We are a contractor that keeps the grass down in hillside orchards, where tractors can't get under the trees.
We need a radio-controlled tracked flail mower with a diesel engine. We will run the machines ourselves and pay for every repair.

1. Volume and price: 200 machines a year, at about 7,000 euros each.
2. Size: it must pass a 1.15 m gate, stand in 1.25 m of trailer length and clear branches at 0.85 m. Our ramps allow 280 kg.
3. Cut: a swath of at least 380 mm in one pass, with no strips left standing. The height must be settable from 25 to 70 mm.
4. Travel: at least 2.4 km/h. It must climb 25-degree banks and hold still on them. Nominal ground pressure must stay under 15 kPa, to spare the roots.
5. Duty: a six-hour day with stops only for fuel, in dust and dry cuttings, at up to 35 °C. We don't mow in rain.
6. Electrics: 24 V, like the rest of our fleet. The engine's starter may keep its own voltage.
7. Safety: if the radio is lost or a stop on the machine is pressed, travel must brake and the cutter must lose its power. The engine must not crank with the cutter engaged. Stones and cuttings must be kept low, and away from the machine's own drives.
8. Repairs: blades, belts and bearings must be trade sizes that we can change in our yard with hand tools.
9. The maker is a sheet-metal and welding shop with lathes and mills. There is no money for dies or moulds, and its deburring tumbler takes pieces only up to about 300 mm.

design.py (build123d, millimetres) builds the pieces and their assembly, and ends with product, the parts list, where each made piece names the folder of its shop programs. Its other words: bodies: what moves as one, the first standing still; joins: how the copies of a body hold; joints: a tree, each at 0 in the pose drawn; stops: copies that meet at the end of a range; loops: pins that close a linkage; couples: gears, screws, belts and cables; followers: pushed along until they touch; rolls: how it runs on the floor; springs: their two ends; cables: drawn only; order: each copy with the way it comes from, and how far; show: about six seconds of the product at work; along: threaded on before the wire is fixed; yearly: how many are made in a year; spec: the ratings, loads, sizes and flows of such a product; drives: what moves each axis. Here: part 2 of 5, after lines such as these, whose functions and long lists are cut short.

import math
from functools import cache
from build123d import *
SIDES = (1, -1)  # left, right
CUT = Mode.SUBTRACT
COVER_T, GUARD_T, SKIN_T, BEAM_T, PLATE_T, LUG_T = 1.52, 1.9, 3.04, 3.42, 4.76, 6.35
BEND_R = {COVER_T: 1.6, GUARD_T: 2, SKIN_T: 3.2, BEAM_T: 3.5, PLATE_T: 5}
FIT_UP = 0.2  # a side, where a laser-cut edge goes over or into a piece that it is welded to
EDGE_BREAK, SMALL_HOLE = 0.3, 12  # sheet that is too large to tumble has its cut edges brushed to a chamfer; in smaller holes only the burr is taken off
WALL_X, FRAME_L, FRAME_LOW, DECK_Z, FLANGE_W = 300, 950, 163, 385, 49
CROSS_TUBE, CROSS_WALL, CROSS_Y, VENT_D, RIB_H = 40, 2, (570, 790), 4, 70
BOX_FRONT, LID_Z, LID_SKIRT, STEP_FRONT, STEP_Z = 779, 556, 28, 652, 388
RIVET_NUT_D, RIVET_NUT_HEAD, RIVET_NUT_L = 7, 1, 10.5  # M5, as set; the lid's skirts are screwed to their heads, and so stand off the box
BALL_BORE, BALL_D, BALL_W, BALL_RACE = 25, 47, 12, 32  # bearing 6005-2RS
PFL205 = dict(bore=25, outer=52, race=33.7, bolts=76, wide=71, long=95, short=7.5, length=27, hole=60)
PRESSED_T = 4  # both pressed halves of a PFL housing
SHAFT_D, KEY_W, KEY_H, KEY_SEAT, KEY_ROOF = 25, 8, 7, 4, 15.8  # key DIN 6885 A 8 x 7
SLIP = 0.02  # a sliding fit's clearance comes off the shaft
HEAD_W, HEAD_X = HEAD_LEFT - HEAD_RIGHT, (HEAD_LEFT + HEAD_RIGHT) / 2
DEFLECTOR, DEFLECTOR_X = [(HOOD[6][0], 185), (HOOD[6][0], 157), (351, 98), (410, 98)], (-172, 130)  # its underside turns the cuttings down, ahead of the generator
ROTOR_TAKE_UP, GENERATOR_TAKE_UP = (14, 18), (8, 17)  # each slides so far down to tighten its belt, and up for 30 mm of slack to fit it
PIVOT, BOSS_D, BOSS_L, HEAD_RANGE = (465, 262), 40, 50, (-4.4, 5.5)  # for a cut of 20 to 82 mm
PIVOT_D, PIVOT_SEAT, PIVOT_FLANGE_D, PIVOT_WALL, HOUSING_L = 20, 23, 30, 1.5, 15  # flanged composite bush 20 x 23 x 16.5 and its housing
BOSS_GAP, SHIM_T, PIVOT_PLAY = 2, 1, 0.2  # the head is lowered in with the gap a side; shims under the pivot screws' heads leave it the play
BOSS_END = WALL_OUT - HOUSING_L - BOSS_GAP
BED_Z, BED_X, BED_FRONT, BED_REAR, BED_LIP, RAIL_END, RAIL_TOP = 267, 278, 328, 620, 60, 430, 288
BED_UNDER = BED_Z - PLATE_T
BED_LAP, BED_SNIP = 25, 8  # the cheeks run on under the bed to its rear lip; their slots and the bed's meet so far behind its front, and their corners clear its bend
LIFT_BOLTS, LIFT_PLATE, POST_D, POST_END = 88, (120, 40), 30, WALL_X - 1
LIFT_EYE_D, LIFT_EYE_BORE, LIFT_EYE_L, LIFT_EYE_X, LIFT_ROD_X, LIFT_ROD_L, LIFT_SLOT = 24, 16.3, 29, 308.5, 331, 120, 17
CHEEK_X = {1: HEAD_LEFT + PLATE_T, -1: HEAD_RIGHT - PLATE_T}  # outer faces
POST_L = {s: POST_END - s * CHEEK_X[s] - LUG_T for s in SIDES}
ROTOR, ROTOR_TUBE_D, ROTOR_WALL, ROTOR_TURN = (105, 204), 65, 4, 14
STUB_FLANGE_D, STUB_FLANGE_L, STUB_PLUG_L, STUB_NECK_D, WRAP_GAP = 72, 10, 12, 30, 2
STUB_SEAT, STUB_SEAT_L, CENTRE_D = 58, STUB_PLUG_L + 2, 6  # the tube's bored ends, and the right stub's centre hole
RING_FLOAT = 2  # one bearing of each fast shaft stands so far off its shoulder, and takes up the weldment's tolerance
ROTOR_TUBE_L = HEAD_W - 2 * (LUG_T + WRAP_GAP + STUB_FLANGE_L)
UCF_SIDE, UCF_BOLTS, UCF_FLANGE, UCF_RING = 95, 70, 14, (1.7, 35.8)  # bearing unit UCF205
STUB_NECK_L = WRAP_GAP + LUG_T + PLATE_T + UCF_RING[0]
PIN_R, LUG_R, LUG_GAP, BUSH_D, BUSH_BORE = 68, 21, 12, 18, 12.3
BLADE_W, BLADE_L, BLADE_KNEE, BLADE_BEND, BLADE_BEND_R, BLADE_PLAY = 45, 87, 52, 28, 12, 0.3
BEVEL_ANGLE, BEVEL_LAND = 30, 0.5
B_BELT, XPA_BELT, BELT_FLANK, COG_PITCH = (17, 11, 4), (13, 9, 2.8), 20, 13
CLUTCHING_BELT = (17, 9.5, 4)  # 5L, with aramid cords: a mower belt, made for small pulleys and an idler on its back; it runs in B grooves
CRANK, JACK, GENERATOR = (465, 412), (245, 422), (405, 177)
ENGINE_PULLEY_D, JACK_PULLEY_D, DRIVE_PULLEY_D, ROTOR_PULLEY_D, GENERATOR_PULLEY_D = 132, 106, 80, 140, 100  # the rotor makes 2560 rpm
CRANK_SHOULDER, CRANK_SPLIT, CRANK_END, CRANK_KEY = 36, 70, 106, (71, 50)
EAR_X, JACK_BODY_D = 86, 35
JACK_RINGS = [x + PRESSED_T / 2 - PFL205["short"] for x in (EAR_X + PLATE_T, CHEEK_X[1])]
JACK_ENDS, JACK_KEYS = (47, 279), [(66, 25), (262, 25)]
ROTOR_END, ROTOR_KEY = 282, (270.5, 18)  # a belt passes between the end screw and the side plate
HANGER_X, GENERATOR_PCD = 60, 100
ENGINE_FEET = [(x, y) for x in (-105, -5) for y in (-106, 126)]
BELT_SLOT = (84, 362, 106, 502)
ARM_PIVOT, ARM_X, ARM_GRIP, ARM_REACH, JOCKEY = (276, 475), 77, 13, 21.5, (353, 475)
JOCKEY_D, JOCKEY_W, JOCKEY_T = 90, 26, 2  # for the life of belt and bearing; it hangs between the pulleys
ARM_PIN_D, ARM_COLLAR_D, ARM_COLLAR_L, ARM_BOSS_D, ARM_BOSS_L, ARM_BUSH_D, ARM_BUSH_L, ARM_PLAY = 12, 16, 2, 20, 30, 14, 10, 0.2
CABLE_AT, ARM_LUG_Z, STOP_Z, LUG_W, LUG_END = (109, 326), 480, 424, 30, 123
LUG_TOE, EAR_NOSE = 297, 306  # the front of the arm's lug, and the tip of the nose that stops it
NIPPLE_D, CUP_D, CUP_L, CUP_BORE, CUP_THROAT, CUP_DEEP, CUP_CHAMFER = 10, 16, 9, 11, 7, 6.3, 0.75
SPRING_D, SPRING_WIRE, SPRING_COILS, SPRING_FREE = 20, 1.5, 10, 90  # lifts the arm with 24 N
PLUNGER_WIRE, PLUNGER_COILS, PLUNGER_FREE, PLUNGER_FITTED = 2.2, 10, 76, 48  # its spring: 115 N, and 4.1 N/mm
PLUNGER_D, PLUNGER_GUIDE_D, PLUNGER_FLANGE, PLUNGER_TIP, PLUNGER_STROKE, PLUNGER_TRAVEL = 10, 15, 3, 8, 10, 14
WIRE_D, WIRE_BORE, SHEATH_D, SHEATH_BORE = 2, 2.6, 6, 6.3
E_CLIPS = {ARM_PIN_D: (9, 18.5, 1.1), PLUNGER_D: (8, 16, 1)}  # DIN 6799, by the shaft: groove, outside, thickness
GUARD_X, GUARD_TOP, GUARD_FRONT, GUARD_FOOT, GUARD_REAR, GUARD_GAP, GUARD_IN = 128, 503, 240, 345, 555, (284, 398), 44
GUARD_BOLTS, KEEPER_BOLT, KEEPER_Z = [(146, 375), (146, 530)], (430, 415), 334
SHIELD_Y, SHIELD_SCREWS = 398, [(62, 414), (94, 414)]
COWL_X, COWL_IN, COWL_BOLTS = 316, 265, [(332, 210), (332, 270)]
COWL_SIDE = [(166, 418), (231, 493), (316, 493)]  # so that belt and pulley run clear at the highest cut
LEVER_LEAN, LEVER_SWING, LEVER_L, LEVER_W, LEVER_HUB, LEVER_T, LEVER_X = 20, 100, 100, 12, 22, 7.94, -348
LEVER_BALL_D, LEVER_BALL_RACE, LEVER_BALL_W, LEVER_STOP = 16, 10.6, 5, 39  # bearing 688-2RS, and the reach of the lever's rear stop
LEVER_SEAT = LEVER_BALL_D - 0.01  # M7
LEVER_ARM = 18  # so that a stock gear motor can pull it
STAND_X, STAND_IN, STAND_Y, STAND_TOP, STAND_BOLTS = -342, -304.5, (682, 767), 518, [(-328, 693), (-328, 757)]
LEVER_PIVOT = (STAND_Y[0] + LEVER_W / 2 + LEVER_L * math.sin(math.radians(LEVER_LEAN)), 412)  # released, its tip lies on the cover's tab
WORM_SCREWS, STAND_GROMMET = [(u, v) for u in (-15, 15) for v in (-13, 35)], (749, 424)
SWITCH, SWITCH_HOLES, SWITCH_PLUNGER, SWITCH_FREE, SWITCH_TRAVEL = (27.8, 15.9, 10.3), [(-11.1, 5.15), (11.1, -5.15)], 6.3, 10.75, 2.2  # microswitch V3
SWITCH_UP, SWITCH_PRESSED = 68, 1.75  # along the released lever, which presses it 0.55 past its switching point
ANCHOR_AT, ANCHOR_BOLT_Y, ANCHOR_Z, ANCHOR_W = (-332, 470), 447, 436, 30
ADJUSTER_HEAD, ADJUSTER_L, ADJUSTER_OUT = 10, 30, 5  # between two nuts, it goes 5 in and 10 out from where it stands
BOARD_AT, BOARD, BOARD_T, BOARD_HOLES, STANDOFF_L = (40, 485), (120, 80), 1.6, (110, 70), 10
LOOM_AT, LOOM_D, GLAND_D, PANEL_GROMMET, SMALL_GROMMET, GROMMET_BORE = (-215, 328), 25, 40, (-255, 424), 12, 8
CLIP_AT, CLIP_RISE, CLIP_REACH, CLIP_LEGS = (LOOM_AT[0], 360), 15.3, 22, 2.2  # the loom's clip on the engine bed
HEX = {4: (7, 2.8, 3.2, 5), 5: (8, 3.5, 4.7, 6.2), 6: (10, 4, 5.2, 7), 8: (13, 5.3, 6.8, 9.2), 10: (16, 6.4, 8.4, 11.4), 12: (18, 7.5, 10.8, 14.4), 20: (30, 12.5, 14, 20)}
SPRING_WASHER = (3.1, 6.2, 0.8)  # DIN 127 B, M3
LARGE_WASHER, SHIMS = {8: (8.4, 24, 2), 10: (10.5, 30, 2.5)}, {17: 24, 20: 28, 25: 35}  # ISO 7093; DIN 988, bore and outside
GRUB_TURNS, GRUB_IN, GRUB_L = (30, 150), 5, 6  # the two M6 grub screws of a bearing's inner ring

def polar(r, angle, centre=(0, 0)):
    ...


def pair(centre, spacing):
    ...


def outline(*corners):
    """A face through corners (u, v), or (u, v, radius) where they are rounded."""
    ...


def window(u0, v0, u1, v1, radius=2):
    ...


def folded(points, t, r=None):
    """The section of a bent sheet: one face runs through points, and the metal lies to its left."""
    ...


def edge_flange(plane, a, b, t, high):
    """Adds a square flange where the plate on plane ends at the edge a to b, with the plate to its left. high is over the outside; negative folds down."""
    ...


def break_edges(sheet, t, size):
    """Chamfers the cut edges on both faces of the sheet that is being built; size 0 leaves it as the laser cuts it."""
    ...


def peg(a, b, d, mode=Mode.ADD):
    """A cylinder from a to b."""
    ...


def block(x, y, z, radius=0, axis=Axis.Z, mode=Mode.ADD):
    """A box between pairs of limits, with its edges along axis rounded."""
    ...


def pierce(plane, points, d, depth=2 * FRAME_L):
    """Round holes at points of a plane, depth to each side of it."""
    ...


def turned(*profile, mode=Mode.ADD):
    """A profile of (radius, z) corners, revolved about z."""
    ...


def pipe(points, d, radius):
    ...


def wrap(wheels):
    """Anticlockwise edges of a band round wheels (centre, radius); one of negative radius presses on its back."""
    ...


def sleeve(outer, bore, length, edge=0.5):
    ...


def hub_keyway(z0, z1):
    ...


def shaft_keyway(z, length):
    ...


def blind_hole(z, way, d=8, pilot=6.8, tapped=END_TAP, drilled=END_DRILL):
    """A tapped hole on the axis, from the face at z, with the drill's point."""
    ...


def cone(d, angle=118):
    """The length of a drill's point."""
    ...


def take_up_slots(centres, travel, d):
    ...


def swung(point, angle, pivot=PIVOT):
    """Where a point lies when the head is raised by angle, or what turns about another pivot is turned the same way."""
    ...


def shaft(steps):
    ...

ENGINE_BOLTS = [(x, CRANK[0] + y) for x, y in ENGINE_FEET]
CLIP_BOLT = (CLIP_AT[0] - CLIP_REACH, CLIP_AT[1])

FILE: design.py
def make_engine_bed(edge=EDGE_BREAK):
    with BuildPart() as bed:
        with BuildSketch(Plane.YZ):
            add(folded([(BED_REAR, BED_Z - BED_LIP), (BED_REAR, BED_Z), (BED_FRONT, BED_Z), (BED_FRONT, BED_Z - BED_LIP)], PLATE_T))
        extrude(amount=BED_X, both=True)
        with BuildSketch(Plane.XY.offset(BED_Z)):
            add(window(*BELT_SLOT, 8))
            with Locations(*pair((0, PIVOT[0]), 2 * BOSS_END)):
                Rectangle(2 * BOSS_L, BOSS_D + 2 * FIT_UP)
            with Locations(*ENGINE_BOLTS):
                SlotOverall(19, 11, rotation=90)  # the engine slides to set the clutch belt's slack
            with Locations(*GUARD_BOLTS):
                Circle(4.5)
            with Locations(CLIP_BOLT):
                Circle(3.3)
        extrude(amount=-PLATE_T, mode=CUT)
        with BuildSketch(Plane.XY.offset(BED_Z)):
            with Locations(*[(CHEEK_X[s] - s * PLATE_T / 2, BED_FRONT) for s in SIDES]):
                Rectangle(PLATE_T + 2 * FIT_UP, 2 * (BED_LAP + 2 * FIT_UP))
        extrude(amount=-BED_LIP, mode=CUT)
        break_edges(bed, PLATE_T, edge)
    return bed.part


def make_pivot_plate(edge=EDGE_BREAK):  # closes an end of the bed, and takes the pivot's load into both lips
    y0, y1, low, high, crown = BED_FRONT - 5, BED_REAR + 5, BED_Z - BED_LIP, BED_Z + 5, PIVOT[1] + BOSS_D / 2 + 12
    with BuildPart() as plate:
        with BuildSketch(Plane.YZ):
            add(outline((y0, low, 4), (y1, low, 4), (y1, high, 4), (PIVOT[0] + BOSS_D, crown, 40), (PIVOT[0] - BOSS_D, crown, 40), (y0, high, 4)))
            with Locations(PIVOT):
                Circle(BOSS_D / 2 + FIT_UP, mode=CUT)
        extrude(amount=LUG_T / 2, both=True)
        break_edges(plate, LUG_T, edge)
    return plate.part


GENERATOR_BOLTS = [polar(GENERATOR_PCD / 2, 45 + 90 * k, GENERATOR) for k in range(4)]


def make_generator_hanger():  # welded to the bed, its front lip and the deflector, which stays its foot to the hood
    front, rear, belly = BED_FRONT + PLATE_T, GENERATOR[0] + 55, DEFLECTOR[-1][1] + SKIN_T
    ramp = sum(DEFLECTOR[1]) + SKIN_T * math.sqrt(2)  # y + z on the deflector's 45 degree slope
    with BuildPart() as hanger:
        with BuildSketch(Plane.YZ):
            add(outline((front + 8, BED_UNDER), (front, BED_UNDER - 8), (front, ramp - front), (ramp - belly, belly, 6), (DEFLECTOR[-1][0], belly), (rear, belly + 15, 15), (rear, BED_UNDER)))
            take_up_slots(GENERATOR_BOLTS, GENERATOR_TAKE_UP, 9)
            take_up_slots([GENERATOR], GENERATOR_TAKE_UP, 40)
        extrude(amount=PLATE_T)
    return hanger.part


PIVOT_SCREW_L, PIVOT_BORE = 40, PIVOT_D + 0.05
PIVOT_SHOULDER = PIVOT_SCREW_L - BOSS_GAP - HOUSING_L - PIVOT_WALL - SHIM_T - PIVOT_PLAY  # so much of the screw's shoulder lies in the boss
POST_TAP = 22


def make_pivot_boss():  # for a shoulder screw ISO 7379 20 x 40
    with BuildPart() as boss:
        shaft([(BOSS_D, 0, BOSS_L)])
        peg((0, 0, 0), (0, 0, BOSS_L), 16, CUT)
        turned((0, BOSS_L - PIVOT_SHOULDER), (PIVOT_BORE / 2, BOSS_L - PIVOT_SHOULDER), (PIVOT_BORE / 2, BOSS_L - 0.5), (PIVOT_BORE / 2 + 0.5, BOSS_L), (0, BOSS_L), mode=CUT)
    return boss.part


def make_lift_plate():
    with BuildPart() as plate:
        with BuildSketch():
            RectangleRounded(*LIFT_PLATE, 2)
            with GridLocations(LIFT_BOLTS, 0, 2, 1):
                Circle(5.5, mode=CUT)
        extrude(amount=LUG_T)
    return plate.part


def lift_post(length):  # tapped M12 for a shoulder screw ISO 7379 16 x 40
    with BuildPart() as post:
        shaft([(POST_D, 0, length)])
        peg((0, 0, 0), (0, 0, length), 10.2, CUT)
        peg((0, 0, length), (0, 0, length - POST_TAP), 12, CUT)
    return post.part


def make_left_lift_post():
    return lift_post(POST_L[1])


def make_right_lift_post():
    return lift_post(POST_L[-1])


def make_lift_eye():
    return sleeve(LIFT_EYE_D, LIFT_EYE_BORE, LIFT_EYE_L)


# ---- Rotor and flails

def make_rotor_tube():
    with BuildPart() as tube:
        add(sleeve(ROTOR_TUBE_D, ROTOR_TUBE_D - 2 * ROTOR_WALL, ROTOR_TUBE_L, 0))
        for end, way in ((0, 1), (ROTOR_TUBE_L, -1)):
            turned(*[(r, end + way * deep) for r, deep in ((0, 0), (STUB_SEAT / 2 + 0.5, 0), (STUB_SEAT / 2, 0.5), (STUB_SEAT / 2, STUB_SEAT_L), (0, STUB_SEAT_L))], mode=CUT)
        peg((0, 0, ROTOR_TUBE_L / 2), (-ROTOR_TUBE_D, 0, ROTOR_TUBE_L / 2), VENT_D, CUT)  # vent for welding
    return tube.part


def stub_steps(journal, clear=0):
    neck, end = STUB_FLANGE_L + STUB_NECK_L - clear, STUB_FLANGE_L + STUB_NECK_L + journal
    return [(STUB_SEAT - 0.05, -STUB_PLUG_L, 0), (STUB_FLANGE_D, 0, STUB_FLANGE_L), (STUB_NECK_D, STUB_FLANGE_L, neck), (SHAFT_D - SLIP, neck, end)]


STUB_X = HEAD_X + ROTOR_TUBE_L / 2
LEFT_STUB_STEPS, RIGHT_STUB_STEPS = stub_steps(ROTOR_END - 1 - CHEEK_X[1] - UCF_RING[0]), stub_steps(UCF_RING[1] - UCF_RING[0], RING_FLOAT)


def make_left_stub():
    with BuildPart() as stub:
        shaft(LEFT_STUB_STEPS)
        blind_hole(LEFT_STUB_STEPS[-1][2], -1)
        shaft_keyway(ROTOR_KEY[0] - STUB_X, ROTOR_KEY[1])
    return stub.part


def make_right_stub():
    end = RIGHT_STUB_STEPS[-1][2]
    with BuildPart() as stub:
        shaft(RIGHT_STUB_STEPS)
        turned((0, end), (CENTRE_D / 2, end), (0, end - cone(CENTRE_D, 60)), mode=CUT)
    return stub.part


def make_flail_lug():  # origin on the rotor's axis
    with BuildPart() as lug:
        with BuildSketch():
            add(outline((15, -27), (PIN_R, -LUG_R), (PIN_R, LUG_R), (15, 27)))
            with Locations((PIN_R, 0)):
                Circle(LUG_R)
                Circle(BUSH_BORE / 2, mode=CUT)
            Circle(ROTOR_TUBE_D / 2, mode=CUT)
        extrude(amount=LUG_T / 2, both=True)
    return lug.part


def make_flail_bush():
    return sleeve(BUSH_D, BUSH_BORE, LUG_GAP, 0.3)


def bevel_edges():
    """Both long edges are ground, so that a worn blade can be turned round."""
    run = 2 * BEAM_T / math.tan(math.radians(BEVEL_ANGLE))
    with BuildSketch(Plane.YZ) as wedges:
        for s in SIDES:
            add(outline((s * BLADE_W / 2, BEVEL_LAND), (s * BLADE_W / 2, BEVEL_LAND + 2 * BEAM_T), (s * (BLADE_W / 2 - run), BEVEL_LAND + 2 * BEAM_T)))
    extrude(wedges.sketch, 2 * BLADE_L, dir=(1, 0, 0), both=True, mode=CUT)


def make_straight_blade(ground=True):
    with BuildPart() as blade:
        with BuildSketch():
            add(outline((0, -BLADE_W / 2), (BLADE_L, -BLADE_W / 2, 2), (BLADE_L, BLADE_W / 2, 2), (0, BLADE_W / 2)))
            Circle(BLADE_W / 2)
            Circle(BUSH_D / 2 + BLADE_PLAY, mode=CUT)
        extrude(amount=BEAM_T)
        if ground:
            bevel_edges()
    return blade.part


def blade_eye():
    """The bent blade's pin, on the outer face of its shank; its tip lies flat along +x."""
    u, w = polar(BLADE_KNEE, 180 + BLADE_BEND, (0, BEAM_T))
    return Plane(origin=(u, 0, w), x_dir=(math.cos(math.radians(BLADE_BEND)), 0, math.sin(math.radians(BLADE_BEND))), z_dir=(math.sin(math.radians(BLADE_BEND)), 0, -math.cos(math.radians(BLADE_BEND))))


def make_bent_blade(ground=True):
    with BuildPart() as blade:
        with BuildSketch(Plane.XZ):
            add(folded([(BLADE_L - BLADE_KNEE + 3, BEAM_T), (0, BEAM_T), polar(BLADE_KNEE, 180 + BLADE_BEND, (0, BEAM_T))], BEAM_T, BLADE_BEND_R))
        extrude(amount=BLADE_W / 2, both=True)
        with BuildSketch(blade_eye()):
            Circle(BLADE_W / 2)
        extrude(amount=BEAM_T)
        pierce(blade_eye(), [(0, 0)], BUSH_D + 2 * BLADE_PLAY, 2 * BEAM_T)
        if ground:
            bevel_edges()
    return blade.part


def make_wrap_plate():  # keeps grass off the bearing and closes the cheek's slot
    with BuildPart() as plate:
        with BuildSketch():
            RectangleRounded(UCF_SIDE, UCF_SIDE, 4)
            with GridLocations(UCF_BOLTS, UCF_BOLTS, 2, 2):
                Circle(5.5, mode=CUT)
            with Locations((0, UCF_SIDE / 2)):
                SlotCenterToCenter(UCF_SIDE, STUB_NECK_D + 2, rotation=90, mode=CUT)
        extrude(amount=LUG_T / 2, both=True)
    return plate.part


# ---- Cross shaft, clutch and guards

JACK_START = JACK_ENDS[0] + 1
JACK_MARKS = [x - JACK_START for x in (JACK_RINGS[0] + PFL205["length"], JACK_RINGS[1] - RING_FLOAT, JACK_ENDS[1] - 1)]  # shims fill the float to suit
JACK_JOURNAL = SHAFT_D - 0.01  # ground to h6, which insert bearings need at 4480 rpm
JACK_STEPS = [(JACK_JOURNAL, 0, JACK_MARKS[0]), (JACK_BODY_D, *JACK_MARKS[:2]), (JACK_JOURNAL, *JACK_MARKS[1:])]


def make_cross_shaft():
    with BuildPart() as part:
        shaft(JACK_STEPS)
        blind_hole(0, 1)
        blind_hole(JACK_MARKS[-1], -1)
        for x, length in JACK_KEYS:
            shaft_keyway(x - JACK_START, length)
    return part.part


def make_clutch_arm():
    with BuildPart() as arm:
        with BuildSketch(Plane.YZ):
            SlotArc(Edge.make_line(ARM_PIVOT, JOCKEY), 30)
        extrude(amount=PLATE_T)
        pierce(Plane.YZ, [ARM_PIVOT], ARM_PIN_D + 2 * FIT_UP)
        pierce(Plane.YZ, [JOCKEY], 10.3)
    return arm.part


def make_arm_lug():  # takes the nipple's cup and the spring, and its toe lands on the ear's nose
    root, end = ARM_X + PLATE_T - CABLE_AT[0], LUG_END - CABLE_AT[0]
    with BuildPart() as lug:
        with BuildSketch():
            add(outline((root, LUG_TOE - CABLE_AT[1]), (end, -LUG_W / 2, 5), (end, LUG_W / 2, 5), (root, LUG_W / 2)))
            Circle(CUP_D / 2 + FIT_UP, mode=CUT)
        extrude(amount=PLATE_T)
    return lug.part


CUP_EDGE = CUP_L - CUP_DEEP - cone(CUP_BORE - CUP_THROAT)  # where the nipple rests


def make_nipple_cup():  # the ball rocks in it as the arm swings, and its end centres the spring
    with BuildPart() as cup:
        add(sleeve(CUP_D, CUP_THROAT, CUP_L, CUP_CHAMFER))
        turned((0, CUP_L), (CUP_BORE / 2, CUP_L), (CUP_BORE / 2, CUP_L - CUP_DEEP), (0, CUP_L - CUP_DEEP - cone(CUP_BORE)), mode=CUT)
    return cup.part


def clip_groove(shaft_d, face):
    """Diameter and ends of the groove for an E-clip whose outer side lies at face."""
    groove, _, t = E_CLIPS[shaft_d]
    return groove, face - t - 0.1, face


def cut_groove(d, z0, z1):
    turned((d / 2, z0), (d, z0), (d, z1), (d / 2, z1), mode=CUT)


ARM_BOSS_X = ARM_X + PLATE_T + ARM_COLLAR_L
ARM_CLIP_X = ARM_BOSS_X + ARM_BOSS_L + ARM_PLAY
ARM_GROOVE = clip_groove(ARM_PIN_D, ARM_CLIP_X + E_CLIPS[ARM_PIN_D][2] - ARM_X)
ARM_PIN_STEPS = [(ARM_PIN_D, 0, PLATE_T), (ARM_COLLAR_D, PLATE_T, ARM_BOSS_X - ARM_X), (ARM_PIN_D - 0.04, ARM_BOSS_X - ARM_X, ARM_GROOVE[2] + 2.5)]  # f7 once plated


def make_arm_pin():  # welded into the arm
    with BuildPart() as pin:
        shaft(ARM_PIN_STEPS)
        cut_groove(*ARM_GROOVE)
    return pin.part


def make_arm_boss():  # welded into the ear, and then reamed H7 for two bushes
    return sleeve(ARM_BOSS_D, ARM_BUSH_D, ARM_BOSS_L)


def make_clutch_spring():  # lifts the arm when the cable lets go
    return sleeve(SPRING_D, SPRING_D - 2 * SPRING_WIRE, ARM_LUG_Z - STOP_Z, 0)


PLUNGER_Z = STOP_Z - PLATE_T  # the plunger's z = 0, under the ear's lug
PLUNGER_STEPS = [(SPRING_D, -PLUNGER_FITTED - PLUNGER_FLANGE, -PLUNGER_FITTED), (PLUNGER_GUIDE_D, -PLUNGER_FITTED, -PLUNGER_TRAVEL), (PLUNGER_D, -PLUNGER_TRAVEL, PLUNGER_TIP)]
PLUNGER_GROOVE = clip_groove(PLUNGER_D, PLATE_T + E_CLIPS[PLUNGER_D][2])


def make_cable_plunger():  # the sheath ends in it, and pushes it up through the ear's lug once the belt is tight
    foot = PLUNGER_STEPS[0][1]
    with BuildPart() as plunger:
        shaft(PLUNGER_STEPS)
        cut_groove(*PLUNGER_GROOVE)
        turned((0, foot), (SHEATH_BORE / 2 + 1, foot), (SHEATH_BORE / 2, foot + 1), (SHEATH_BORE / 2, 0), (0, cone(SHEATH_BORE)), mode=CUT)
        pierce(Plane.XY, [(0, 0)], WIRE_BORE)
    return plunger.part


def make_plunger_spring():  # in series with the cable: it sets the belt's tension
    return sleeve(SPRING_D, SPRING_D - 2 * PLUNGER_WIRE, PLUNGER_FITTED, 0)

def make_belt_guard(edge=EDGE_BREAK):
    plane, bend = Plane.YZ, BEND_R[GUARD_T] + GUARD_T
    top, foot, front = GUARD_TOP - bend, BED_Z + bend, GUARD_FOOT
    with BuildPart() as guard:
        with BuildSketch(plane):
            add(outline((front, foot), (GUARD_REAR, foot), (GUARD_REAR, top), (GUARD_GAP[1], top), (GUARD_GAP[1], top - 2), (GUARD_GAP[0], top - 2), (GUARD_GAP[0], top),
                        (GUARD_FRONT, top), (GUARD_FRONT, 464, 3), (318, 464, 38), (318, 378, 38), (272, 378, 3), (272, 335, 3), (front, foot + 8)))
            with Locations(KEEPER_BOLT):
                SlotOverall(44, 9, rotation=90, mode=CUT)
        extrude(amount=GUARD_T)
        edge_flange(plane, (front, foot), (GUARD_REAR, foot), GUARD_T, 32)
        for a, b in ((GUARD_REAR, GUARD_GAP[1]), (GUARD_GAP[0], GUARD_FRONT)):
            edge_flange(plane, (a, top), (b, top), GUARD_T, GUARD_IN - GUARD_X - GUARD_T)
        pierce(Plane.XY, [(x - GUARD_X, y) for x, y in GUARD_BOLTS], 9)
        pierce(Plane.XY, [(x - GUARD_X, y) for x, y in SHIELD_SCREWS], 6.6)
        break_edges(guard, GUARD_T, edge)
    return guard.part


def make_belt_keeper():  # keeps the released belt from sagging, so that it stands off the engine pulley
    with BuildPart() as keeper:
        with BuildSketch(Plane.XZ):
            add(folded([(GUARD_IN - GUARD_X, KEEPER_Z - KEEPER_BOLT[1]), (0, KEEPER_Z - KEEPER_BOLT[1]), (0, 13)], SKIN_T))
        extrude(amount=12, both=True)
        pierce(Plane.YZ, [(0, 0)], 9)
    return keeper.part


def make_belt_shield():  # stands behind the jockey's opening in the guard
    plane, foot = Plane.XZ, BEND_R[GUARD_T] + GUARD_T
    with BuildPart() as shield:
        with BuildSketch(plane):
            add(outline((50, foot), (106, foot), (106, foot + 2), (66, 60, 2), (37, 24, 2), (50, foot + 2)))
        extrude(amount=GUARD_T)
        edge_flange(plane, (50, foot), (106, foot), GUARD_T, -28)
        pierce(Plane.XY, [(x, y - SHIELD_Y) for x, y in SHIELD_SCREWS], 6.6)
    return shield.part


def make_pulley_cowl():
    bend = BEND_R[GUARD_T] + GUARD_T
    (y0, z0), (y1, z1), (y2, _) = COWL_SIDE
    nose, ridge, tail, foot = Vector(y0, z0 - bend), Vector(y1 + 2, z1 - bend), Vector(y2, z1 - bend), DECK_Z + bend
    slope = (ridge - nose).normalized()
    with BuildPart() as cowl:
        with BuildSketch(Plane.YZ):
            Polygon((y0, foot), (y2, foot), tail, ridge, nose, align=None)
        extrude(amount=GUARD_T)
        edge_flange(Plane.YZ, (y0, foot), (y2, foot), GUARD_T, 30)
        edge_flange(Plane.YZ, tail, ridge + Vector(1.5, 0), GUARD_T, COWL_IN - COWL_X - GUARD_T)
        edge_flange(Plane.YZ, ridge - slope * 1.5, nose + slope * 1.5, GUARD_T, COWL_IN - COWL_X - GUARD_T)
        pierce(Plane.YZ, [ridge], 4)  # corner relief
        pierce(Plane.XY, [(x - COWL_X, y) for x, y in COWL_BOLTS], 9)
    return cowl.part


def make_clutch_stand():
    with BuildPart() as stand:
        with BuildSketch(Plane.XZ.offset(-STAND_Y[0])):
            add(folded([(STAND_IN - STAND_X, STAND_TOP), (0, STAND_TOP), (0, DECK_Z), (28, DECK_Z)], GUARD_T))
        extrude(amount=STAND_Y[0] - STAND_Y[1])
        chamfer(stand.edges().filter_by(Axis.Z).sort_by_distance((STAND_IN - STAND_X, STAND_Y[0], STAND_TOP))[0], 3)  # clears the cover's bend
        with BuildSketch(Plane.YZ):  # the motor slides in from the rear
            SlotArc(Edge.make_line(LEVER_PIVOT, (STAND_Y[1], LEVER_PIVOT[1])), 14)
        extrude(amount=GUARD_T, mode=CUT)
        pierce(Plane.YZ, [(LEVER_PIVOT[0] + u, LEVER_PIVOT[1] + v) for u, v in WORM_SCREWS], 4.5)
        pierce(Plane.XY.offset(DECK_Z), [(x - STAND_X, y) for x, y in STAND_BOLTS], 6.6, 2 * GUARD_T)
    return stand.part


def make_clutch_cover():
    low = STEP_Z + 8
    with BuildPart() as cover:
        with BuildSketch(Plane.XY.offset(low)):
            add(folded([(GUARD_T, STAND_Y[0] - GUARD_T), (STAND_IN - STAND_X + GUARD_T, STAND_Y[0] - GUARD_T), (STAND_IN - STAND_X + GUARD_T, STAND_Y[1])], GUARD_T))
        extrude(amount=STAND_TOP - low)
        block((LEVER_X - LEVER_T - STAND_X - 2, 2 * GUARD_T), (STAND_Y[0] - GUARD_T, STAND_Y[0]), (STAND_TOP - 24, STAND_TOP))  # stops the released lever
        pierce(Plane.YZ, [STAND_GROMMET], SMALL_GROMMET + 0.2)
    return cover.part


LEVER_TURN = 90 + LEVER_LEAN
SWITCH_AT = polar(LEVER_W / 2 + SWITCH_FREE - SWITCH_PRESSED, LEVER_TURN + 90, polar(SWITCH_UP, LEVER_TURN))  # from the lever's pivot
SWITCH_SCREWS = [polar(-v, LEVER_TURN + 90, polar(-u, LEVER_TURN, SWITCH_AT)) for u, v in SWITCH_HOLES]


def make_lever_plate():  # its bearing takes the cable's pull off the motor's shaft, its tab stops the lever short of the dead point, and its horn carries the switch
    plane, end = Plane.YZ.offset(-BEAM_T), math.radians(LEVER_TURN - LEVER_SWING)
    half, low, high, edge, top = 21, -19, 41, LEVER_STOP - BEND_R[BEAM_T], LEVER_STOP * math.tan(end) - LEVER_W / 2 / math.cos(end)
    horn = [(-14, high, 4), (-29, 79, 4), (-45, 79, 4), (-45, 40, 4), (-half, 24, 4)]
    with BuildPart() as plate:
        with BuildSketch(plane):
            add(outline((-half, low, 4), (edge, low), (edge, top), (half, top, 3), (half, high, 4), *horn))
        extrude(amount=BEAM_T)
        edge_flange(plane, (edge, low), (edge, top), BEAM_T, -18)
        pierce(Plane.YZ, [(0, 0)], LEVER_SEAT)
        pierce(Plane.YZ, WORM_SCREWS, 4.5)
        pierce(Plane.YZ, SWITCH_SCREWS, 3)  # tapped
    return plate.part


def make_clutch_lever():
    with BuildPart() as lever:
        with BuildSketch():
            Circle(LEVER_HUB / 2)
            with Locations((LEVER_L / 2, 0)):
                SlotCenterToCenter(LEVER_L, LEVER_W)
            Circle(4.1, mode=CUT)
            with Locations((-5.1, 0)):
                Rectangle(4, 8)  # the flat of the motor's shaft
            with Locations((LEVER_ARM, 0)):
                Circle(1.5, mode=CUT)
        extrude(amount=LEVER_T)
        peg((-LEVER_HUB, 0, LEVER_T / 2), (0, 0, LEVER_T / 2), 4, CUT)
    return lever.part


def make_cable_anchor():
    with BuildPart() as anchor:
        with BuildSketch(Plane.YZ):
            add(folded([(ANCHOR_BOLT_Y - ANCHOR_AT[1] - 13, 0), (PLATE_T, 0), (PLATE_T, ANCHOR_Z - DECK_Z + 11)], PLATE_T))
        extrude(amount=ANCHOR_W / 2, both=True)
        pierce(Plane.XY, [(0, ANCHOR_BOLT_Y - ANCHOR_AT[1])], 9)
        pierce(Plane.XZ, [(0, ANCHOR_Z - DECK_Z)], 6.5)
    return anchor.part


def make_control_board():
    with BuildPart() as board:
        with BuildSketch():
            Rectangle(*BOARD)
            with GridLocations(*BOARD_HOLES, 2, 2):
                Circle(1.6, mode=CUT)
        extrude(amount=BOARD_T)
    return board.part


# ---- Standard parts

def hexagon(flats, high):
    with BuildSketch() as face:
        RegularPolygon(flats / 2, 6, major_radius=False)
    extrude(face.sketch, high)
    edge = 0.062 * flats
    turned((0, 0), (flats / 2, 0), (flats * 0.58, edge), (flats * 0.58, high - edge), (flats / 2, high), (0, high), mode=Mode.INTERSECT)


def shank(d, length, top=0):
    turned((0, top), (d / 2, top), (d / 2, 0.6 - length), (d / 2 - 0.6, -length), (0, -length))


@cache
def hex_bolt(d, length):
    with BuildPart() as bolt:
        hexagon(*HEX[d][:2])
        shank(d, length)
    return bolt.part


@cache
def nut(d, lock=True):
    flats, _, high, locked = HEX[d]
    with BuildPart() as part:
        hexagon(flats, high)
        if lock:
            turned((0, high), (0.47 * flats, high), (0.47 * flats, (high + locked) / 2), (0.4 * flats, locked), (0, locked))
        peg((0, 0, 0), (0, 0, locked), d, CUT)
    return part.part


def make_flange_nut():  # DIN 6923 M10, drawn without its teeth
    with BuildPart() as part:
        hexagon(15, 10)
        turned((0, 0), (10.9, 0), (10.9, 1.5), (7, 3.5), (0, 3.5))
        peg((0, 0, 0), (0, 0, 10), 10, CUT)
    return part.part


def make_rivet_nut():  # its head seats on z = 0, and its neck is folded to a collar behind the sheet
    body, collar = RIVET_NUT_D / 2, -SKIN_T - 1.2
    with BuildPart() as part:
        turned((2.8, RIVET_NUT_HEAD), (5, RIVET_NUT_HEAD, 0.5), (5, 0), (body, 0), (body, -SKIN_T), (4.7, -SKIN_T), (4.7, collar, 0.5), (body, collar),
               (body, -RIVET_NUT_L, 0.4), (2.5, -RIVET_NUT_L), (2.5, -5), (2.8, -5))
    return part.part


def hex_socket(flats, top, depth):
    with BuildSketch(Plane.XY.offset(top)) as face:
        RegularPolygon(flats / 2, 6, major_radius=False)
    extrude(face.sketch, -depth, mode=CUT)


@cache
def pan_screw(d, length):
    head, high = {3: (5.6, 2.4), 4: (8, 3.1), 5: (9.5, 3.7)}[d]
    with BuildPart() as screw:
        turned((0, 0), (head / 2, 0), (head / 2, 0.45 * high), (0.3 * head, high), (0, high))
        shank(d, length)
        with Locations((0, 0, high)):
            Box(0.8 * d, 0.18 * d, high, mode=CUT)
            Box(0.18 * d, 0.8 * d, high, mode=CUT)
    return screw.part


def make_button_screw():  # ISO 7380 M4 x 10
    with BuildPart() as screw:
        turned((0, 0), (3.8, 0), (3.8, 0.33), (3.45, 0.9), (2.6, 1.7), (1.55, 2.2), (0, 2.2))
        shank(4, 10)
        hex_socket(2.5, 2.2, 1.3)
    return screw.part


def set_screw(d, length):
    with BuildPart() as screw:
        shank(d, length)
        hex_socket(d / 2, 0, d / 2)
    return screw.part


# ISO 7379: shoulder length, thread, its pitch and length, neck and its length, head and its height, key and its depth
SHOULDER_SCREWS = {16: (40, 12, 1.75, 18, 9.57, 4, 24, 10, 8, 6.6), 20: (PIVOT_SCREW_L, 16, 2, 22, 13.23, 4.8, 30, 14, 10, 8.8)}


def shoulder_screw(d):
    length, size, pitch, threaded, neck, neck_l, head, high, key, socket = SHOULDER_SCREWS[d]
    tip, edge, crown = 0.6 * pitch, 0.03 * d, 0.04 * head
    with BuildPart() as screw:
        turned((0, -threaded), (size / 2 - tip, -threaded), (size / 2, tip - threaded), (size / 2, -neck_l), (neck / 2, -neck_l), (neck / 2, 0), (d / 2 - edge, 0), (d / 2, edge),
               (d / 2, length - 2), (0.47 * d, length - 2), (0.47 * d, length), (head / 2, length), (head / 2, length + high - crown), (head / 2 - crown, length + high), (0, length + high))
        hex_socket(key, length + high, socket)
    return screw.part


def make_fan_screw():  # thread-forming, 5.5 x 13
    with BuildPart() as screw:
        turned((0, -13), (0.55, -13), (2.75, -8.6), (2.75, 0), (5.2, 0), (5.2, 2.6), (3.5, 4.56), (0, 4.56))
        with Locations((0, 0, 4.56)):
            Box(4.4, 1, 4.9, mode=CUT)
            Box(1, 4.4, 4.9, mode=CUT)
    return screw.part


def make_cable_adjuster():  # a hollow screw; its cup takes the sheath
    with BuildPart() as part:
        hexagon(10, ADJUSTER_HEAD)
        shank(6, ADJUSTER_L)
        peg((0, 0, ADJUSTER_HEAD), (0, 0, 3), SHEATH_BORE, CUT)
        pierce(Plane.XY, [(0, 0)], WIRE_BORE)
    return part.part


def make_cable_nipple():  # clamped on once the wire is threaded; drawn without its screw
    with BuildPart() as nipple:
        Sphere(NIPPLE_D / 2)
        pierce(Plane.XY, [(0, 0)], WIRE_D)
    return nipple.part


def e_clip(shaft_d):  # open toward +x
    groove, outer, t = E_CLIPS[shaft_d]
    with BuildPart() as clip:
        with BuildSketch():
            Circle(outer / 2)
            Circle(groove / 2, mode=CUT)
            add(outline((0, -0.42 * groove), (outer, -0.42 * groove), (outer, 0.42 * groove), (0, 0.42 * groove)), mode=CUT)
        extrude(amount=t)
    return clip.part


def make_arm_bush():  # wrapped, with its joint at -y
    with BuildPart() as bush:
        add(sleeve(ARM_BUSH_D, ARM_PIN_D, ARM_BUSH_L, 0.2))
        block((-0.1, 0.1), (-ARM_BUSH_D, 0), (0, ARM_BUSH_L), mode=CUT)
    return bush.part


def make_pivot_bush():  # wrapped, with its joint at -y; its flange seats on z = 0
    bore, seat = PIVOT_D / 2, PIVOT_SEAT / 2
    with BuildPart() as bush:
        turned((bore, -HOUSING_L), (seat - 0.2, -HOUSING_L), (seat, 0.6 - HOUSING_L), (seat, 0), (PIVOT_FLANGE_D / 2, 0), (PIVOT_FLANGE_D / 2, PIVOT_WALL), (bore, PIVOT_WALL, 1.3))
        block((-0.15, 0.15), (-PIVOT_FLANGE_D, 0), (-HOUSING_L, PIVOT_WALL), mode=CUT)
    return bush.part


def threaded_rod(length):
    with BuildPart() as rod:
        shank(10, length)
    return rod.part


def washer(bore, outer, t):
    return sleeve(outer, bore, t, 0)


def make_spring_washer():  # pressed flat
    with BuildPart() as part:
        add(washer(*SPRING_WASHER))
        block((0, SPRING_WASHER[1]), (-0.2, 0.2), (0, SPRING_WASHER[2]), mode=CUT)
    return part.part


def shim(bore):
    return washer(bore, SHIMS[bore], SHIM_T)


def parallel_key(length):
    with BuildPart() as key:
        with BuildSketch():
            SlotOverall(length, KEY_W)
        extrude(amount=KEY_H)
        chamfer(key.faces().filter_by(Axis.Z).edges(), 0.3)
    return key.part


def make_bearing_inner():
    return sleeve(BALL_RACE, BALL_BORE, BALL_W, 0.3)


def make_bearing_outer():
    return sleeve(BALL_D, BALL_RACE + 0.1, BALL_W, 0.3)


def make_ucf_housing():
    with BuildPart() as housing:
        with BuildSketch():
            RectangleRounded(UCF_SIDE, UCF_SIDE, (UCF_SIDE - UCF_BOLTS) / 2)
            with GridLocations(UCF_BOLTS, UCF_BOLTS, 2, 2):
                Circle(6, mode=CUT)
        extrude(amount=UCF_FLANGE)
        turned((0, UCF_FLANGE), (34, UCF_FLANGE), (31, 27, 3), (24, 27), (24, 24.5), (0, 24.5))
        peg((0, 0, 21), (0, 41, 21), 6)  # grease nipple
        peg((0, 0, 0), (0, 0, 30), PFL205["race"] + 0.1, CUT)
        peg((0, 0, 0), (0, 0, 7), 62, CUT)
    return housing.part


def insert_ring(size, z0, z1):
    with BuildPart() as ring:
        with Locations((0, 0, z0)):
            add(sleeve(size["race"], size["bore"], z1 - z0))
        for turn in GRUB_TURNS:
            peg((0, 0, z1 - GRUB_IN), (*polar(size["race"], turn), z1 - GRUB_IN), 6, CUT)
    return ring.part


def pfl_ends(size):
    z0 = PRESSED_T / 2 - size["short"]
    return z0, z0 + size["length"]


def pfl_ring(size):
    return insert_ring(size, *pfl_ends(size))


def pfl_housing(size):
    wide, ear, reach, seat = size["wide"] / 2, (size["long"] - size["bolts"]) / 2, size["bolts"] / 2, size["outer"] / 2 + 2.2
    mid, half = PRESSED_T / 2, size["short"]
    with BuildPart() as housing:
        with BuildSketch():
            add(Face(Wire(wrap([((reach, 0), ear), ((0, 0), wide), ((-reach, 0), ear), ((0, 0), wide)]))))
            with GridLocations(size["bolts"], 0, 2, 1):
                Circle(4.5, mode=CUT)
        extrude(amount=PRESSED_T)
        turned((0, mid - half + 1), (seat - 4, mid - half + 1), (seat, 0), (seat, PRESSED_T), (seat - 1, mid + half, 2), (seat - 5, mid + half), (seat - 5, mid + half - 2), (0, mid + half - 2))
        pierce(Plane.XY, [(0, 0)], size["race"] + 0.1)
    return housing.part


def v_pulley(d, belt, hub_from, hub_to):
    """Cast-iron pulley of pitch diameter d, with its groove about z = 0."""
    wide, high, pitch = belt
    top, depth, rim = d / 2 + pitch, high + 3, wide / 2 + 2.5
    root, under = wide / 2 - depth * math.tan(math.radians(BELT_FLANK)), top - depth - 4
    with BuildPart() as pulley:
        turned((SHAFT_D / 2, hub_from), (20, hub_from), (20, -4), (under, -4), (under, -rim), (top, -rim), (top, -wide / 2), (top - depth, -root),
               (top - depth, root), (top, wide / 2), (top, rim), (under, rim), (under, 4), (20, 4), (20, hub_to), (SHAFT_D / 2, hub_to))
        hub_keyway(hub_from, hub_to)
    return pulley.part


# The released belt's slack is drawn in its upper run, in the shape that the jockey gives it
CLUTCH_BELT = [(JACK, JACK_PULLEY_D / 2), (CRANK, ENGINE_PULLEY_D / 2), (swung(JOCKEY, ARM_GRIP, ARM_PIVOT), -JOCKEY_D / 2 - CLUTCHING_BELT[2])]
ROTOR_BELT = [(ROTOR, ROTOR_PULLEY_D / 2), (JACK, DRIVE_PULLEY_D / 2)]
GENERATOR_BELT = [(GENERATOR, GENERATOR_PULLEY_D / 2), (CRANK, GENERATOR_PULLEY_D / 2)]


def v_belt(wheels, belt, cog_pitch=None):
    wide, high, pitch = belt
    edges, root = wrap(wheels), wide / 2 - high * math.tan(math.radians(BELT_FLANK))
    way = edges[0] % 0
    with BuildPart() as band:
        with BuildSketch(Plane(origin=edges[0] @ 0, x_dir=(way.Y, -way.X, 0), z_dir=way)):
            Polygon((pitch, -wide / 2), (pitch, wide / 2), (pitch - high, root), (pitch - high, -root), align=None)
        sweep(path=Wire(edges))
        if cog_pitch:
            runs = [(run @ (k * cog_pitch / run.length), run % 0) for run in edges[::2] for k in range(1, int(run.length / cog_pitch))]
            pierce(Plane.XY, [p + Vector(-w.Y, w.X) * (high - pitch - 1) for p, w in runs], 6, wide)
    return band.part


def grommet(t):  # the panel lies below z = 0
    bore, groove, flange = GROMMET_BORE / 2, SMALL_GROMMET / 2, SMALL_GROMMET / 2 + 2
    with BuildPart() as part:
        turned((bore, -t - 2, 0.4), (flange, -t - 2, 0.8), (flange, -t, 0.8), (groove, -t), (groove, 0), (flange, 0, 0.8), (flange, 2, 0.8), (bore, 2, 0.4))
    return part.part


def make_standoff():
    with BuildPart() as part:
        add(sleeve(6.49, 3, STANDOFF_L, 0))
        chamfer(part.edges().filter_by(GeomType.CIRCLE).sort_by(SortBy.RADIUS)[-2:], 0.44)
        with BuildSketch():
            RegularPolygon(2.75, 6, major_radius=False, rotation=30)
        extrude(amount=STANDOFF_L, mode=Mode.INTERSECT)
    return part.part


def make_loom_gland():  # with its sealing ring and dome nut, closed on the loom
    with BuildPart() as gland:
        with BuildSketch(Plane.XY.offset(1)) as flats:
            RegularPolygon(26.5, 6, major_radius=False)
        extrude(flats.sketch, 28)
        turned((0, -14), (GLAND_D / 2, -14), (GLAND_D / 2, 0), (26.5, 0), (26.5, 1), (25.5, 29), (25.5, 46, 10), (0, 46))
        turned((23, 11), (32, 11), (32, 12), (23, 12), mode=CUT)
        pierce(Plane.XY, [(0, 0)], LOOM_D)
    return gland.part


def make_gland_nut():
    with BuildPart() as part:
        hexagon(50, 9.5)
        pierce(Plane.XY, [(0, 0)], GLAND_D)
    return part.part


def make_clip_band():  # drawn closed
    with BuildPart() as band:
        with BuildSketch(Plane.XZ):
            add(outline((0, 0), (CLIP_REACH + 7.5, 0), (CLIP_REACH + 7.5, CLIP_LEGS), (0, CLIP_LEGS)))
            with Locations((0, CLIP_RISE)):
                Circle(CLIP_RISE)
                Circle(CLIP_RISE - 1, mode=CUT)
        extrude(amount=7.5, both=True)
        pierce(Plane.XY, [(CLIP_REACH, 0)], 6.4, 2 * CLIP_LEGS)
    return band.part


def make_clip_liner():
    return sleeve(2 * CLIP_RISE - 2, LOOM_D, 17.4, 0)


# ---- Diesel engine 178F. Its origin is on the crankshaft; x is the machine's.

ENGINE_BASE, BLOWER_X, COWL_FACE = BED_Z - CRANK[1], -128, -195
COVER_BOLTS = [(-72, 88), (-8, 96), (46, 106), (85, 112), (130, 94), (146, 44), (138, -15), (124, -62), (85, -112), (0, -116), (-72, -108), (-78, -10)]
STARTER, SOLENOID, AIR_CLEANER, FILLER, MUFFLER_X, TAIL_PIPE = (-123, 58), (-143, 120), (-285, 10), (-115, 174), (-178, 27), (-15, 200)
TANK_SEAM_Y, TANK_STRAPS = 127, (-46, -151)


def blower_outline(grow):
    with BuildSketch() as face:
        Circle(138 + grow)
        add(outline((-128 - grow, 40), (128 + grow, 40), (92 + grow, 160 + grow, 25), (-108 - grow, 160 + grow, 30)))
    return face.sketch


def make_crankcase():
    with BuildPart() as case:
        with BuildSketch(Plane.YZ.offset(BLOWER_X)):
            add(outline((-88, -130, 15), (98, -130, 25), (136, -60, 40), (154, 60, 50), (115, 120, 35), (-88, 98, 22)))
        extrude(amount=22 - BLOWER_X)
        with BuildSketch(Plane.YZ.offset(22)):  # side cover
            add(outline((-72, -112, 15), (88, -116, 25), (124, -58, 40), (142, 56, 50), (108, 106, 35), (-72, 86, 22)))
            with Locations(*COVER_BOLTS):
                Circle(11)
        extrude(amount=6)
        peg((22, 0, 0), (33, 0, 0), 72)
        block((-125, 15), (-120, 140), (ENGINE_BASE, ENGINE_BASE + 16), 8)
        for x in (-85, -55, -25):  # ribs
            block((x - 2, x + 2), (-94, -86), (-125, 15))
        for z in (-70, -25):
            block((-100, 15), (-94, -86), (z - 2, z + 2))
        with BuildSketch(Plane.YZ.offset(BLOWER_X)):  # flywheel housing
            add(blower_outline(0))
        extrude(amount=-12)
        peg((BLOWER_X, *STARTER), (-95, *STARTER), 68)
        peg((BLOWER_X - 1, *SOLENOID), (-101, *SOLENOID), 44)
        block((BLOWER_X, -105), (-150, -110), (STARTER[1], SOLENOID[1]))
        block((-105, -32), (-36, 48), (95, 175), 12)  # cylinder and fins
        for z in range(112, 170, 10):
            block((-118, -21), (-46, 60), (z, z + 3), 14)
        block((-100, -24), (58, 96), (105, 175), 8)  # push-rod tunnel
        block((-115, -24), (-45, 92), (174, 250), 10)  # head
        block((-105, -24), (6, 82), (249, 285), 14, Axis.X)  # rocker cover
        block((-140, -108), (-36, 22), (248.5, 282), 8, Axis.X)  # intake flange
        for y in (-28, 14):  # its bolts' recesses
            peg((-114, y, 274), (-108, y, 274), 8, CUT)
        for y in (22, 62):  # the rocker cover's bosses
            peg((-64, y, 280), (-64, y, 291), 16)
        peg((-48, -12, 240), (-36, -12, 274), 20)  # injector
        peg((-42, -12, 262), (-23, -12, 262), 13)
        peg((-36, -38, 257), (-36, -12, 273), 10)  # its leak-off union
        peg((-10, 100, -77), (-10, 146, -77), 20)  # oil pressure switch
        peg((15, 112, -38), (34, 112, -38), 18)
        for x in TANK_STRAPS:
            with BuildSketch(Plane.YZ.offset(x - 12)):
                add(outline((80, 222), (105, 222, 4), (105, 281, 8), (118, 292.5, 4), (138, 292.5), (136, 304, 4), (108, 304, 15), (94, 268), (80, 262)))
            extrude(amount=24)
            with BuildSketch(Plane.YZ.offset(x - 7)):  # a rib is left along each edge, and a bolt stands between them
                add(outline((80, 262), (96, 262), (111, 300, 11), (140, 300), (140, 310), (80, 310)))
            extrude(amount=14, mode=CUT)
            peg((x, 88, 262), (x, 88, 269), 11)
        block((TANK_STRAPS[1], TANK_STRAPS[0]), (80, 94), (232, 250))
        pierce(Plane.XY.offset(ENGINE_BASE), ENGINE_FEET, 11, 16)
        peg((-100, 0, 0), (40, 0, 0), 30.1, CUT)
    return case.part


def power_shaft(start, shoulder, key):
    steps = [(30, start, shoulder), (SHAFT_D - SLIP, shoulder, CRANK_END - 1)]
    with BuildPart() as part:
        shaft(steps)
        blind_hole(CRANK_END - 1, -1)
        shaft_keyway(*key)
    return part.part


def make_crankshaft():
    return power_shaft(-99.9, CRANK_SHOULDER, CRANK_KEY)


def make_fan_cowl():
    with BuildPart() as cowl:
        with BuildSketch(Plane.YZ.offset(BLOWER_X - 12)):
            add(blower_outline(3))
        extrude(amount=COWL_FACE - BLOWER_X + 12)
        fillet(cowl.faces().sort_by(Axis.X)[0].edges(), 16)
        peg((-166, -115, 114), (-166, -125, 114), 10)  # screw
    return cowl.part


def make_cowl_seal():  # edging that comes with the engine, drawn free; it guides cooling air and holds no pressure
    with BuildPart() as seal:
        with BuildSketch(Plane.YZ.offset(BLOWER_X - 12)):
            add(blower_outline(3))
            add(blower_outline(-0.6), mode=CUT)
        extrude(amount=8)
    return seal.part


def make_fan_cover():  # about z, which points to the machine's right; it sits where a recoil starter would, which no switch could block
    with BuildPart() as cover:
        turned((0, 28), (83, 28), (83, 0), (94, 0), (94, 2), (85, 2), (85, 30), (0, 30))
        with PolarLocations(65, 24):  # the slots run on down the rim
            with Locations((0, 0, 20)):
                Box(50, 6, 24, mode=CUT)
    return cover.part


def make_fuel_tank():
    with BuildPart() as tank:
        block((-228, -2), (106, 212), (158, 281), 24, Axis.Y)
        fillet(tank.faces().filter_by(Axis.Y).edges(), 12)
        block((-236, 5), (TANK_SEAM_Y - 3, TANK_SEAM_Y + 3), (147, 292.5), 32, Axis.Y)
        with BuildSketch(Plane.XZ.offset(-TANK_SEAM_Y)):
            with Locations((-115.5, 220)):
                RectangleRounded(233, 138, 29)
        extrude(amount=14, taper=22)
        peg((*FILLER, 275), (*FILLER, 287), 46)
        with Locations((*FILLER, 283)):  # pressed boss round the filler
            Cone(34, 29, 5)
    return tank.part


def make_tank_pads():  # rubber, where the brackets grip the tank's seam
    with BuildPart() as pads:
        for x in TANK_STRAPS:
            for s in SIDES:
                block(sorted((x + s * 12, x + s * 18)), (TANK_SEAM_Y - 9, TANK_SEAM_Y + 9), (292.5, 301), 2, Axis.X)
    return pads.part


def make_filler_cap():
    with BuildPart() as cap:
        turned((0, 0), (31, 0), (31, 18, 3), (0, 18))
        with PolarLocations(34, 10):
            Cylinder(5, 40, mode=CUT)
    return cap.part


def make_muffler():
    back, low, top, nose, bulge = -62, 170, 276, -169, 150
    centre = (nose + bulge, 220)
    with BuildPart() as muffler:
        with BuildSketch(Plane.YZ.offset(MUFFLER_X[0])) as section:
            add(outline((nose - 1, low), (back - 6, low, 10), (back, 200), (back, 250), (back - 6, top, 10), (nose - 1, top)))
            with Locations(centre):
                Circle(bulge, mode=Mode.INTERSECT)
            fillet(section.vertices().sort_by(Axis.X)[:2], 10)
        extrude(amount=MUFFLER_X[1] - MUFFLER_X[0])
        for x in (MUFFLER_X[0], MUFFLER_X[1] - 12):  # the end caps lap over the shell
            with BuildSketch(Plane.YZ.offset(x)):
                add(section.sketch_local)
                offset(amount=1)
            extrude(amount=12)
        fillet([edge for k in (0, -1) for edge in muffler.faces().filter_by(Axis.X).sort_by(Axis.X)[k].edges()], 5)
        for x in MUFFLER_X:  # pressed ring in each end
            add(Solid.make_torus(26, 2.5, Plane(origin=(x, -111, 218), z_dir=(1, 0, 0))), mode=CUT)
        peg((TAIL_PIPE[0], -160, TAIL_PIPE[1]), (TAIL_PIPE[0], -227, TAIL_PIPE[1]), 34)
        for ends in ((-173, -183), (-198, -227)):  # clamp and spark arrester
            peg(*[(TAIL_PIPE[0], y, TAIL_PIPE[1]) for y in ends], 36)
        peg((TAIL_PIPE[0], -175, TAIL_PIPE[1]), (TAIL_PIPE[0], -228, TAIL_PIPE[1]), 30, CUT)
        peg((TAIL_PIPE[0] + 15, -178, 194), (TAIL_PIPE[0] + 22, -178, 194), 9)
        for x in (-20, -139):
            peg((x, -112, top), (x, -112, top + 4), 11)
        block((-125, -72), (-104, -100), (143, low + 1), 4, Axis.Y)  # lower bracket and its screws
        for x in (-113, -86):
            peg((x, -104, 153), (x, -110, 153), 11)
        peg((0, back - 4, 202), (0, 22, 202), 42)  # elbow from the exhaust port
        add(Solid.make_sphere(21, Plane(origin=(0, 22, 202), z_dir=(0, 1, 0))))
        with BuildSketch(Plane.YZ.offset(-24)):
            add(outline((-14, 178, 8), (20, 176, 15), (56, 208, 10), (50, 230, 10), (-14, 226, 8)))
        extrude(amount=9)
        peg((-20, 22, 202), (0, 22, 202), 36)
        with BuildSketch(Plane.YZ.offset(-24)):  # stay to the cylinder head
            add(outline((back - 2, 262), (back - 2, 222), (-12, 222), (-22, 234, 10)))
        extrude(amount=4)
        mesh = []
        for row in range(-8, 10):
            y, z = polar(bulge + 1, 180 - row * 1.75, centre)
            places = [x for x in range(MUFFLER_X[0] + 16 + 4 * (row % 2), MUFFLER_X[1] - 14, 8) if math.dist((x, z), TAIL_PIPE) > 22]
            mesh += [Plane(origin=(x, y, z), x_dir=(1, 0, 0), z_dir=(0, centre[0] - y, centre[1] - z)) for x in places]
        for row, y in enumerate((-144, -138, -132, -96, -90, -84)):  # on top, to both sides of the screws' band
            mesh += [Plane(origin=(x, y, top + 1), x_dir=(1, 0, 0), z_dir=(0, 0, -1)) for x in range(MUFFLER_X[0] + 16 + 4 * (row % 2), MUFFLER_X[1] - 14, 8)]
        add([plane * Rot(0, 0, 45) * Pos(-1.8, -1.8, 0) * Solid.make_box(3.6, 3.6, 2.5) for plane in mesh], mode=CUT)
    return muffler.part


def make_air_cleaner():  # oil-bath type, about z
    with BuildPart() as cleaner:
        turned((0, 104), (49, 104, 5), (49, 172), (55, 172), (55, 182, 2), (50, 184), (50, 265, 5), (19, 265), (19, 291), (44, 291), (44, 294), (41, 295), (24, 321, 6), (0, 321))
        peg((40, 0, 236), (-115 - AIR_CLEANER[0] - 40, 0, 236), 42)
        block((-115 - AIR_CLEANER[0] - 42, -115 - AIR_CLEANER[0]), (-26, 26), (206, 248), 8, Axis.X)
        for s in SIDES:  # bowl clips
            block((-7, 7), sorted((s * 46, s * 57)), (135, 180), 2)
    return cleaner.part


def make_starter_motor():
    with BuildPart() as starter:
        peg((-95, *STARTER), (-34, *STARTER), 69.8)
        peg((-55, *SOLENOID), (-28, *SOLENOID), 46)
        block((-52, -38), (-141, -125), (85, 104))
        block((-18, 14), (-122, -90), (100, 150), 6)  # starter relay and charging regulator
        block((-40, -10), (-126, -104), (112, 128))
    return starter.part

def make_engine_fittings():  # plated steel: solenoid can, starter cap, cylinder shroud, governor plate, levers and bolt heads
    with BuildPart() as parts:
        peg((-101, *SOLENOID), (-55, *SOLENOID), 46)
        peg((-34, *STARTER), (6, *STARTER), 66)
        for y, z, end in ((-152, 108, -16), (-147, 134, -21)):  # the solenoid's terminals
            peg((-28, y, z), (end, y, z), 9)
        for y, z in COVER_BOLTS:
            with BuildSketch(Plane.YZ.offset(28)):
                with Locations((y, z)):
                    RegularPolygon(6.5, 6, major_radius=False)
            extrude(amount=6)
        block((-21, -16), (-48, 32), (112, 172), 3, Axis.X)
        block((-16, -14.5), (-46, 8), (116, 158), 3, Axis.X)
        peg((-16, 17, 135), (-12, 17, 135), 11)
        for y, z in ((47, 220), (-4, 174)):
            peg((-15, y, z), (-8, y, z), 11)
        for x in (-95, -72):
            peg((x, -46, 134), (x, -54, 134), 12)
        peg((-24, 31, 262), (-18, 31, 262), 20)  # decompressor
        peg((-20, 31, 262), (-20, 44, 284), 7)
        block((-70, -20), (154, 176), (45, 60))  # governor plate
        block((-75, -15), (174, 177), (8, 100), 8, Axis.Y)
        peg((-22, 183, 12), (-22, 183, 92), 9)
        block((-28, -16), (176, 188), (60, 72))
        peg((-74, 194, 35), (-34, 194, 35), 36)  # stop solenoid, its plunger and the pump's stop lever
        peg((-34, 194, 35), (-22, 194, 35), 8)
        block((-26, -18), (182, 198), (31, 39))
    return parts.part


def make_injection_pipe():
    with BuildPart() as part:
        pipe([(-23, -12, 262), (-6, -12, 262), (-8, 68, 232), (12, 122, 130), (-25, 168, 132), (-45, 162, 61)], 6, 12)
    return part.part


def make_decompressor_knob():
    with BuildPart() as knob:
        block((-4, 4), (-8, 8), (0, 20), 3, Axis.X)
    return knob.part
